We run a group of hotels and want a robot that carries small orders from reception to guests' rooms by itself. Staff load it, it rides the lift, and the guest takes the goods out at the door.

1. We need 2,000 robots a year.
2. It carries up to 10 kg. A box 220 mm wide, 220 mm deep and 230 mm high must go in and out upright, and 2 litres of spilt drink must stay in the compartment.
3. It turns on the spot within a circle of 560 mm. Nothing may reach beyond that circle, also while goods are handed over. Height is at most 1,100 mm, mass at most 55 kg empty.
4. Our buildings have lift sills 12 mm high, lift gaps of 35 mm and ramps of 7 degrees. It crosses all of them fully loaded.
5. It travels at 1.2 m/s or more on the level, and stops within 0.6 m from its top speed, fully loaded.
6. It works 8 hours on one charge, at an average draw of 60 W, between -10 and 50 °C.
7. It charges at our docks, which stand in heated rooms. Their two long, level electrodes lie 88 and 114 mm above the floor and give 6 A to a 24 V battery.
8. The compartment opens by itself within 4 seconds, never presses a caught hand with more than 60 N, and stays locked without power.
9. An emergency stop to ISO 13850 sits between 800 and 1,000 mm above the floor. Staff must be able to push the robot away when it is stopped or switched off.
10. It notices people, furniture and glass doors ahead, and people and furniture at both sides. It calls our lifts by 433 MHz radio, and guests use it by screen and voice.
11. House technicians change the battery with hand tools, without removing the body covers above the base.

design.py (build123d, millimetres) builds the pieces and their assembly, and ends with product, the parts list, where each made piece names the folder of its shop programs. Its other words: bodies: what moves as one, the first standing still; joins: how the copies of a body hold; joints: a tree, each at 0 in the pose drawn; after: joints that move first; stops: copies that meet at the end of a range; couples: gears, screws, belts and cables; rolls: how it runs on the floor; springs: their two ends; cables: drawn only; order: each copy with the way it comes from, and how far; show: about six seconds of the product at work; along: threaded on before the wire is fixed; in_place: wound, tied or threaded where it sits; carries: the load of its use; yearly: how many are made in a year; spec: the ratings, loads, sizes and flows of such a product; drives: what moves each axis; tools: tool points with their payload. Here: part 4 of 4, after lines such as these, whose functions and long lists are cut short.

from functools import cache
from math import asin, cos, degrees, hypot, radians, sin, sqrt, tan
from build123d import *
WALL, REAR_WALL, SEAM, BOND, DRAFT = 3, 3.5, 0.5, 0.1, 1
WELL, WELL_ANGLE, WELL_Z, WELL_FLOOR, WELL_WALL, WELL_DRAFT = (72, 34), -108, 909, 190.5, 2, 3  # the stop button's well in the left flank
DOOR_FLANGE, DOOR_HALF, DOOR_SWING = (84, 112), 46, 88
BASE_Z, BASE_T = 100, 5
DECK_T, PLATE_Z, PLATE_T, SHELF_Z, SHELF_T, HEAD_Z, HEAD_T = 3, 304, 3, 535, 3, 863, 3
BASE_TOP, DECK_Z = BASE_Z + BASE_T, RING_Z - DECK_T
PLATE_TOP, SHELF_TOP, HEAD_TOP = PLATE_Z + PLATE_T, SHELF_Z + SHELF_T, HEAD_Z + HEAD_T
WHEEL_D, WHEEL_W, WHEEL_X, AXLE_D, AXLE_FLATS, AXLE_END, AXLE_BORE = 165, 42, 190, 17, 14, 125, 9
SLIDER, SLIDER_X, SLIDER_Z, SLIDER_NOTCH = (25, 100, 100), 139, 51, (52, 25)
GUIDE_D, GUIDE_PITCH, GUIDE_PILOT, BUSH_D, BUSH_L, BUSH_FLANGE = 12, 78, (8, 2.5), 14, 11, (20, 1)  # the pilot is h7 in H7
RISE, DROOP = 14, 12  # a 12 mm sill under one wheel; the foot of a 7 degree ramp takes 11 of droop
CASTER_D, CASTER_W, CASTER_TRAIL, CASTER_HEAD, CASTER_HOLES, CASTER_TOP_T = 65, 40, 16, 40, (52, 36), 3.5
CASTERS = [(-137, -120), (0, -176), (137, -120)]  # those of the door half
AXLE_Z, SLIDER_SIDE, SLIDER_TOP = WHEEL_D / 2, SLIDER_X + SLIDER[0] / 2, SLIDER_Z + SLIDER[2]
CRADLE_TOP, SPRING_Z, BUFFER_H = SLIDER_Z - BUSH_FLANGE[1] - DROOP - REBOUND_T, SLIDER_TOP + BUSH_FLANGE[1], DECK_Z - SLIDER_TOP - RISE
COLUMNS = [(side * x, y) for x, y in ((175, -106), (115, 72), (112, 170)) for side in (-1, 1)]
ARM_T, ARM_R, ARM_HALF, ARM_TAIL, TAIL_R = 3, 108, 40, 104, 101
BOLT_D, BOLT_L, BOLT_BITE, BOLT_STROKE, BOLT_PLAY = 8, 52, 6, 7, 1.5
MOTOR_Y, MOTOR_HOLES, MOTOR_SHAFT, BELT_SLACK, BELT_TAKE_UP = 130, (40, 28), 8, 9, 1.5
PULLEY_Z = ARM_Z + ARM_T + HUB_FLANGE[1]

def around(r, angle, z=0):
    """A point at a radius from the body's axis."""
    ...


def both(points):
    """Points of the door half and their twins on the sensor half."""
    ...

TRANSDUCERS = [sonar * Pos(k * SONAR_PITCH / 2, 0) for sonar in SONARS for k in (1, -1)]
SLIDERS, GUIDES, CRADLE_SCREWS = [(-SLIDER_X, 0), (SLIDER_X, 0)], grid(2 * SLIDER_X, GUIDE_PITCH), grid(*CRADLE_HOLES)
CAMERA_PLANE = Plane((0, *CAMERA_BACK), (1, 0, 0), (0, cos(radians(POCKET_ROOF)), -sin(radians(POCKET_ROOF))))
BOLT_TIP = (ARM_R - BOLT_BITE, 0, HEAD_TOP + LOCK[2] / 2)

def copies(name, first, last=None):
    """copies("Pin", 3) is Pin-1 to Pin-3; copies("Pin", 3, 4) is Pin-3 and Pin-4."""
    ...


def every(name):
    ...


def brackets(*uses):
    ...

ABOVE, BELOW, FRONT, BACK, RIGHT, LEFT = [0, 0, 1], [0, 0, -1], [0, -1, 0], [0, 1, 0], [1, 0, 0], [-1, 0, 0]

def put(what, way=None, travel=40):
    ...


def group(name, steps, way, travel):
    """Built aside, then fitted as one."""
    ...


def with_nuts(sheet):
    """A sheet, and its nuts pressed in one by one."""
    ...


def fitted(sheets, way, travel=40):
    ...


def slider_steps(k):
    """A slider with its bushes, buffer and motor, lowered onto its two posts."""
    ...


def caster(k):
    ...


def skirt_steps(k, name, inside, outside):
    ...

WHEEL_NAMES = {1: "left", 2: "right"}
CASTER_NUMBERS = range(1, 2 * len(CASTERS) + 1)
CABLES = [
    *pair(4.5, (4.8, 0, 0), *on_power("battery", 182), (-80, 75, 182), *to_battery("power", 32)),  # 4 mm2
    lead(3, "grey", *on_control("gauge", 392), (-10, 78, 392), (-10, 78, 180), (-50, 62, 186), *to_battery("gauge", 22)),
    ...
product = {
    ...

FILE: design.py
    "joints": [
        *[joint for side, x in (("left", -1), ("right", 1)) for joint in (  # a wheel droops only where the floor falls away
            {"name": f"{side} suspension", "type": "slide", "on": "frame", "moves": f"{side} slider", "at": [x * SLIDER_X, GUIDE_PITCH / 2, AXLE_Z], "axis": ABOVE, "range": [-DROOP, RISE]},
            {"name": f"{side} wheel", "type": "hinge", "on": f"{side} slider", "moves": f"{side} wheel", "at": [x * WHEEL_X, 0, AXLE_Z], "axis": LEFT})],
        *[joint for k, (x, y) in enumerate(both(CASTERS), 1) for joint in (
            {"name": f"caster swivel {k}", "type": "hinge", "on": "frame", "moves": f"caster fork {k}", "at": [x, y, BASE_Z - 10], "axis": ABOVE},
            {"name": f"caster wheel {k}", "type": "hinge", "on": f"caster fork {k}", "moves": f"caster wheel {k}", "at": [x, y - CASTER_TRAIL, CASTER_D / 2], "axis": LEFT})],
        {"name": "door bolt", "type": "slide", "on": "frame", "moves": "door bolt", "at": BOLT_TIP, "axis": RIGHT, "range": [0, BOLT_STROKE]},
        {"name": "door", "type": "hinge", "on": "frame", "moves": "door", "at": [0, 0, PULLEY_Z], "axis": BELOW, "range": [0, DOOR_SWING], "after": {"door bolt": BOLT_STROKE}},
        {"name": "door motor", "type": "hinge", "on": "frame", "moves": "door motor shaft", "at": [0, MOTOR_Y, HEAD_Z], "axis": BELOW},
    ],
    "stops": [{"joint": f"{side} suspension", "at": end, "between": between} for k, side in WHEEL_NAMES.items()
              for end, between in ((RISE, [f"Bump buffer-{k}", "Deck-1"]), (-DROOP, [f"Bush-{4 * k - 1}", f"Rebound buffer-{2 * k}"]))],
    "couples": [{"follows": "door motor", "drive": "door", "between": ["Motor pulley-1", "Door pulley-1"], "belt": "Belt-1"}],
    "springs": [{"copy": f"Spring-{k}", "from": ["left slider" if x < 0 else "right slider", [x, y, SPRING_Z]], "to": ["frame", [x, y, DECK_Z]]} for k, (x, y) in enumerate(GUIDES, 1)],
    "drives": [
        *[{"joint": f"{side} wheel", "by": [f"Wheel stator-{k}", f"Wheel rotor-{k}"], "rated": 5, "peak": 12, "speed": 1044, "brake": True} for k, side in WHEEL_NAMES.items()],
        {"joint": "door", "by": ["Door motor-1", "Door motor shaft-1"], "rated": 4, "peak": 6, "speed": 30},  # the peak is the limiter's
        {"joint": "door bolt", "by": ["Door lock-1", "Door bolt-1"], "rated": 3, "peak": 3, "speed": 70},
    ],
    "rolls": {"along": BACK, "wheels": [[f"{side} wheel", f"Tyre-{k}"] for k, side in WHEEL_NAMES.items()]
              + [[f"caster wheel {k}", *copies("Caster wheel", 2 * k - 1, 2 * k)] for k in CASTER_NUMBERS]},
    "tools": [{"on": "Liner-1", "at": [0, -45, SHELF_TOP + WALL], "payload_kg": 10}],
    "carries": [{"on": ["Liner-1"], "newtons": 100}],
    "cables": CABLES,
    "order": [
        put("Base plate-1"), put(copies("Base grommet", 2), ABOVE),
        *fitted(brackets("block"), BELOW, 110), put(copies("Foot screw, thread lock", 4), BELOW, 110),
        *[put(caster(k), BELOW, 110) for k in CASTER_NUMBERS], put(every("Caster screw, thread lock") + copies("Skirt spacer", 4), BELOW, 120),
        *group("running gear", [
            put("Cradle-1"), put(copies("Guide post", 4), ABOVE, 80), put(copies("Guide washer", 4), BELOW), put(every("Guide screw, thread lock"), BELOW),
            put(copies("Rebound buffer", 4), ABOVE, 170), *slider_steps(1), *slider_steps(2)], BELOW, 210),
        put(copies("Cradle washer", 4), BELOW, 120), put(every("Cradle screw, thread lock"), BELOW, 120),
        *fitted(brackets("battery bar"), ABOVE, 70), put(["Battery strap-1", *brackets("battery stop")], ABOVE, 70),
        put(copies("Foot screw, thread lock", 5, 12), ABOVE, 100), put(["Servo driver-1", *copies("Board spacer", 6), *copies("Deck standoff", len(COLUMNS))], ABOVE, 120),
        put("Power board-1", ABOVE, 120), put(every("Driver screw") + copies("Board screw", 6), ABOVE, 120),
        put("Battery-1", FRONT, 240), *group("battery bar", [put("Battery bar-1"), put(copies("Battery pad", 2), BACK)], FRONT, 80), put(every("Battery screw, thread lock"), FRONT, 80),
        put("Contact block-1", FRONT), put(copies("Hanger screw", 2), FRONT),
        *group("contacts", [put("Contact block-2"), put(copies("Charging contact", 2), BACK), put(copies("Terminal spring washer", 4), FRONT), put(every("Terminal screw"), FRONT)], BACK, 70),
        put(copies("Hanger screw", 3, 4), BACK),
        put(copies("Spring", 4), ABOVE, 70),  # on a stand the wheels hang, and the deck's own weight presses the springs the last 4 mm
        *group("deck", [
            *with_nuts("Deck-1"), put(copies("Cable clip", 2), BELOW), put(["Riser grommet-1", "LED strip-1"], ABOVE), *fitted(copies("Pedestal", 3), ABOVE, 120), put(copies("Pedestal screw, thread lock", 6), BELOW), put("Round grommet-2", FRONT, 400),
            put(copies("Low spacer", 4) + copies("Cover spacer", 4), ABOVE, 120), put("Light ring-1", ABOVE, 120), put("Light ring-2", ABOVE, 120),
            *group("switches", [*with_nuts("Switch bracket-1"), put(["Brake release switch-1", "Power switch-1"], RIGHT), put(copies("Panel nut", 2), LEFT), put(copies("Cable clip", 3, 4), LEFT)], BELOW, 40),
            put(every("Ring screw"), ABOVE, 120)], ABOVE, 140),
        put(every("Deck screw, thread lock"), ABOVE, 130),
        *group("scanner", [put("Scanner plate-1"), put("Laser scanner-1", ABOVE), put(every("Scanner screw"), BELOW)], ABOVE, 110), put(every("Scanner plate screw"), ABOVE, 110),
        *group("electronics", [
            *with_nuts("Electronics plate-1"), *fitted(brackets("plate"), ABOVE), put(["Riser grommet-2", *copies("Lower post", 4)], ABOVE),
            put(copies("Post screw, thread lock", 4) + copies("Bracket screw", 5, 6), BELOW)], ABOVE, 40),
        put("Scanner trim-1", BACK, 250), put(every("Trim screw"), ABOVE, 300),
        put(copies("Pedestal screw, thread lock", 7, 12), ABOVE, 250), put(["Computer-1", "Router-1", "Lift radio-1", *copies("Board spacer", 7, 10)], ABOVE, 250),
        put(["Fan-1", "Control board-1"], ABOVE, 250), put(every("Unit screw") + every("Fan screw") + copies("Board screw", 7, 10), ABOVE, 250),
        *group("shelf", [
            *with_nuts("Shelf-1"), put(["Riser grommet-3", *copies("Upper post", 4), *copies("Door track", 2)], ABOVE), put(copies("Post screw, thread lock", 5, 8), BELOW),
            put(copies("Cable clip", 5, 6), RIGHT), put(copies("Cable clip", 7, 8), LEFT),
            *fitted(brackets("shelf"), BELOW), put(every("Track screw") + copies("Bracket screw", 4), ABOVE, 340)], ABOVE, 60),
        put(copies("Post screw, thread lock", 9, 12), ABOVE, 350), put("Liner-1", ABOVE, 340), put(copies("Push-on fastener", 4), BELOW), put("Mat-1", ABOVE, 340),
        *group("head", [
            *with_nuts("Head plate-1"), put(["Door motor-1", "Door motor shaft-1"], BELOW), put("Lamp-1", BELOW),
            put(["Round grommet-1", *copies("Small grommet", 2), "Door spindle-1", *copies("Door buffer", 2), *copies("Cover spacer", 5, 6)], ABOVE),
            put("Pilot washer-1", BELOW, 50), put("Spindle screw, thread lock-1", BELOW, 50), put(every("Motor screw, thread lock"), ABOVE, 60), put(["Slip hub-1", "Motor pulley-1"], ABOVE, 60), put("Set screw, thread lock-1", RIGHT, 170),
            put("Camera bracket-1", ABOVE, 60), *fitted(brackets("notch"), ABOVE, 60), put(copies("Bracket screw", 7, 8) + every("Spacer screw"), ABOVE, 70),
            put("Depth camera-1", BACK), put(every("Camera screw"), -CAMERA_PLANE.z_dir)], ABOVE, 60),
        put(copies("Post screw, thread lock", 13, 16), ABOVE, 80),
        *group("door", [
            put("Door hub-1"), put(["Door bearing inner-2", "Door bearing outer-2"], BELOW), put(["Bearing spacer-1", "Spindle spacer-1"], BELOW),
            put(["Door bearing inner-1", "Door bearing outer-1"], BELOW),
            *fitted(["Door arm-1"], BELOW), put("Door pulley-1", ABOVE), put(every("Hub screw, thread lock"), ABOVE), put("Door-1", ABOVE, 360), put(every("Door screw"), ABOVE)], ABOVE, 390),
        put("Spindle washer-1", ABOVE), put("Spindle screw, thread lock-2", ABOVE),
        {"put": ["Belt-1"], "in_place": "wound"},  # endless: laid over the flanges with the motor slid in, then tensioned
        {"put": ["End switch-1"], "path": [list(around(12, ARM_TAIL + 90)), [0, 0, 60]]}, put("End switch-2", ABOVE, 60), put(every("Switch screw"), ABOVE, 60),
        put(["Door lock-1", "Door bolt-1"], ABOVE, 60), put(every("Lock screw, thread lock"), ABOVE, 60),
        *group("cap", [
            put("Top cap-1"), put([*copies("Insert", 6), "Screen gasket-1", *copies("Loudspeaker", 2), "Microphone array-1"], BELOW, 210), put("Touchscreen-1", BELOW, 210),
            *[step for k in (1, 2) for step in group(f"bar {k}", [put(f"Screen bar-{k}"), put(f"Screen pad-{k}", ABOVE)], BELOW, 200)],
            put([*every("Bar screw"), *copies("Long cap spacer", 2)], BELOW, 200), {"put": ["Stop well-1"], "path": [list(around(-2, WELL_ANGLE)), [0, 0, -170]]},
            *group("carrier", [put("Cap carrier-1"), put("Stop bracket-1", ABOVE), put(every("Stop bracket screw"), ABOVE)], BELOW, 170), put(every("Cap screw") + copies("Carrier spacer", 5), BELOW, 140),
            put("Emergency stop button-1", around(1, WELL_ANGLE), 50), {"put": ["Panel nut-3"], "path": [list(around(-19, WELL_ANGLE)), [0, 0, -4], [110, 0, 0], [0, 0, -150]]}], ABOVE, 170),
        {"put": copies("Carrier screw", 2), "path": [[0, 0, -120], [120, 0, 0]]}, {"put": copies("Carrier screw", 3, 4), "path": [[0, 0, -120], [0, 120, 0]]}, put("Carrier screw-5", BELOW),
        *group("front covers", [
            put("Front shell-1"), put("Panel strap-1", BACK, 200), put("U panel-1", FRONT, 100), put("Smile insert-1", FRONT, 70), put(every("Panel screw"), BACK, 210),
            *group("door frame", [put("Door surround-1"), put("Left cheek-1", LEFT, 110), put("Right cheek-1", RIGHT, 110)], ABOVE, 120)], FRONT, 270),
        put(every("Shell screw"), BACK, 400),
        *group("rear covers", [
            put("Sensor plate-1"), put(copies("Ultrasonic sensor", 2), BACK), *[put(f"Sonar screw-{k}", -Plane(place).z_dir) for k, place in enumerate(TRANSDUCERS, 1)], put("Fascia-1", BACK, 210),
            {"put": ["Rear shell-1"], "path": [[0, 2, -25], [0, 230, 0]]}, put(every("Fascia screw"), FRONT, 200)], BACK, 270),
        put(copies("Tab washer", 2), BACK, 150), put(every("Rear screw"), BACK, 150),
        *skirt_steps(1, "Front skirt", BACK, FRONT), *skirt_steps(2, "Rear skirt", FRONT, BACK), put(copies("Hem screw", 4), BELOW, 50),
    ],
    "show": [
        {"light": True, "seconds": 0.3}, {"move": {"roll": 700}, "seconds": 1.6}, {"move": {"door bolt": BOLT_STROKE}, "seconds": 0.2}, {"move": {"door": DOOR_SWING}, "seconds": 3},
        {"move": {"door": 0}, "seconds": 3}, {"move": {"door bolt": 0}, "seconds": 0.2}, {"move": {"roll": 0}, "seconds": 1.6},
    ],
    "spec": {"size": [500, 500, 970], "grams": 47000, "volts": 24, "watts": 60, "run_hours": 8, "celsius": [-10, 50]},
}
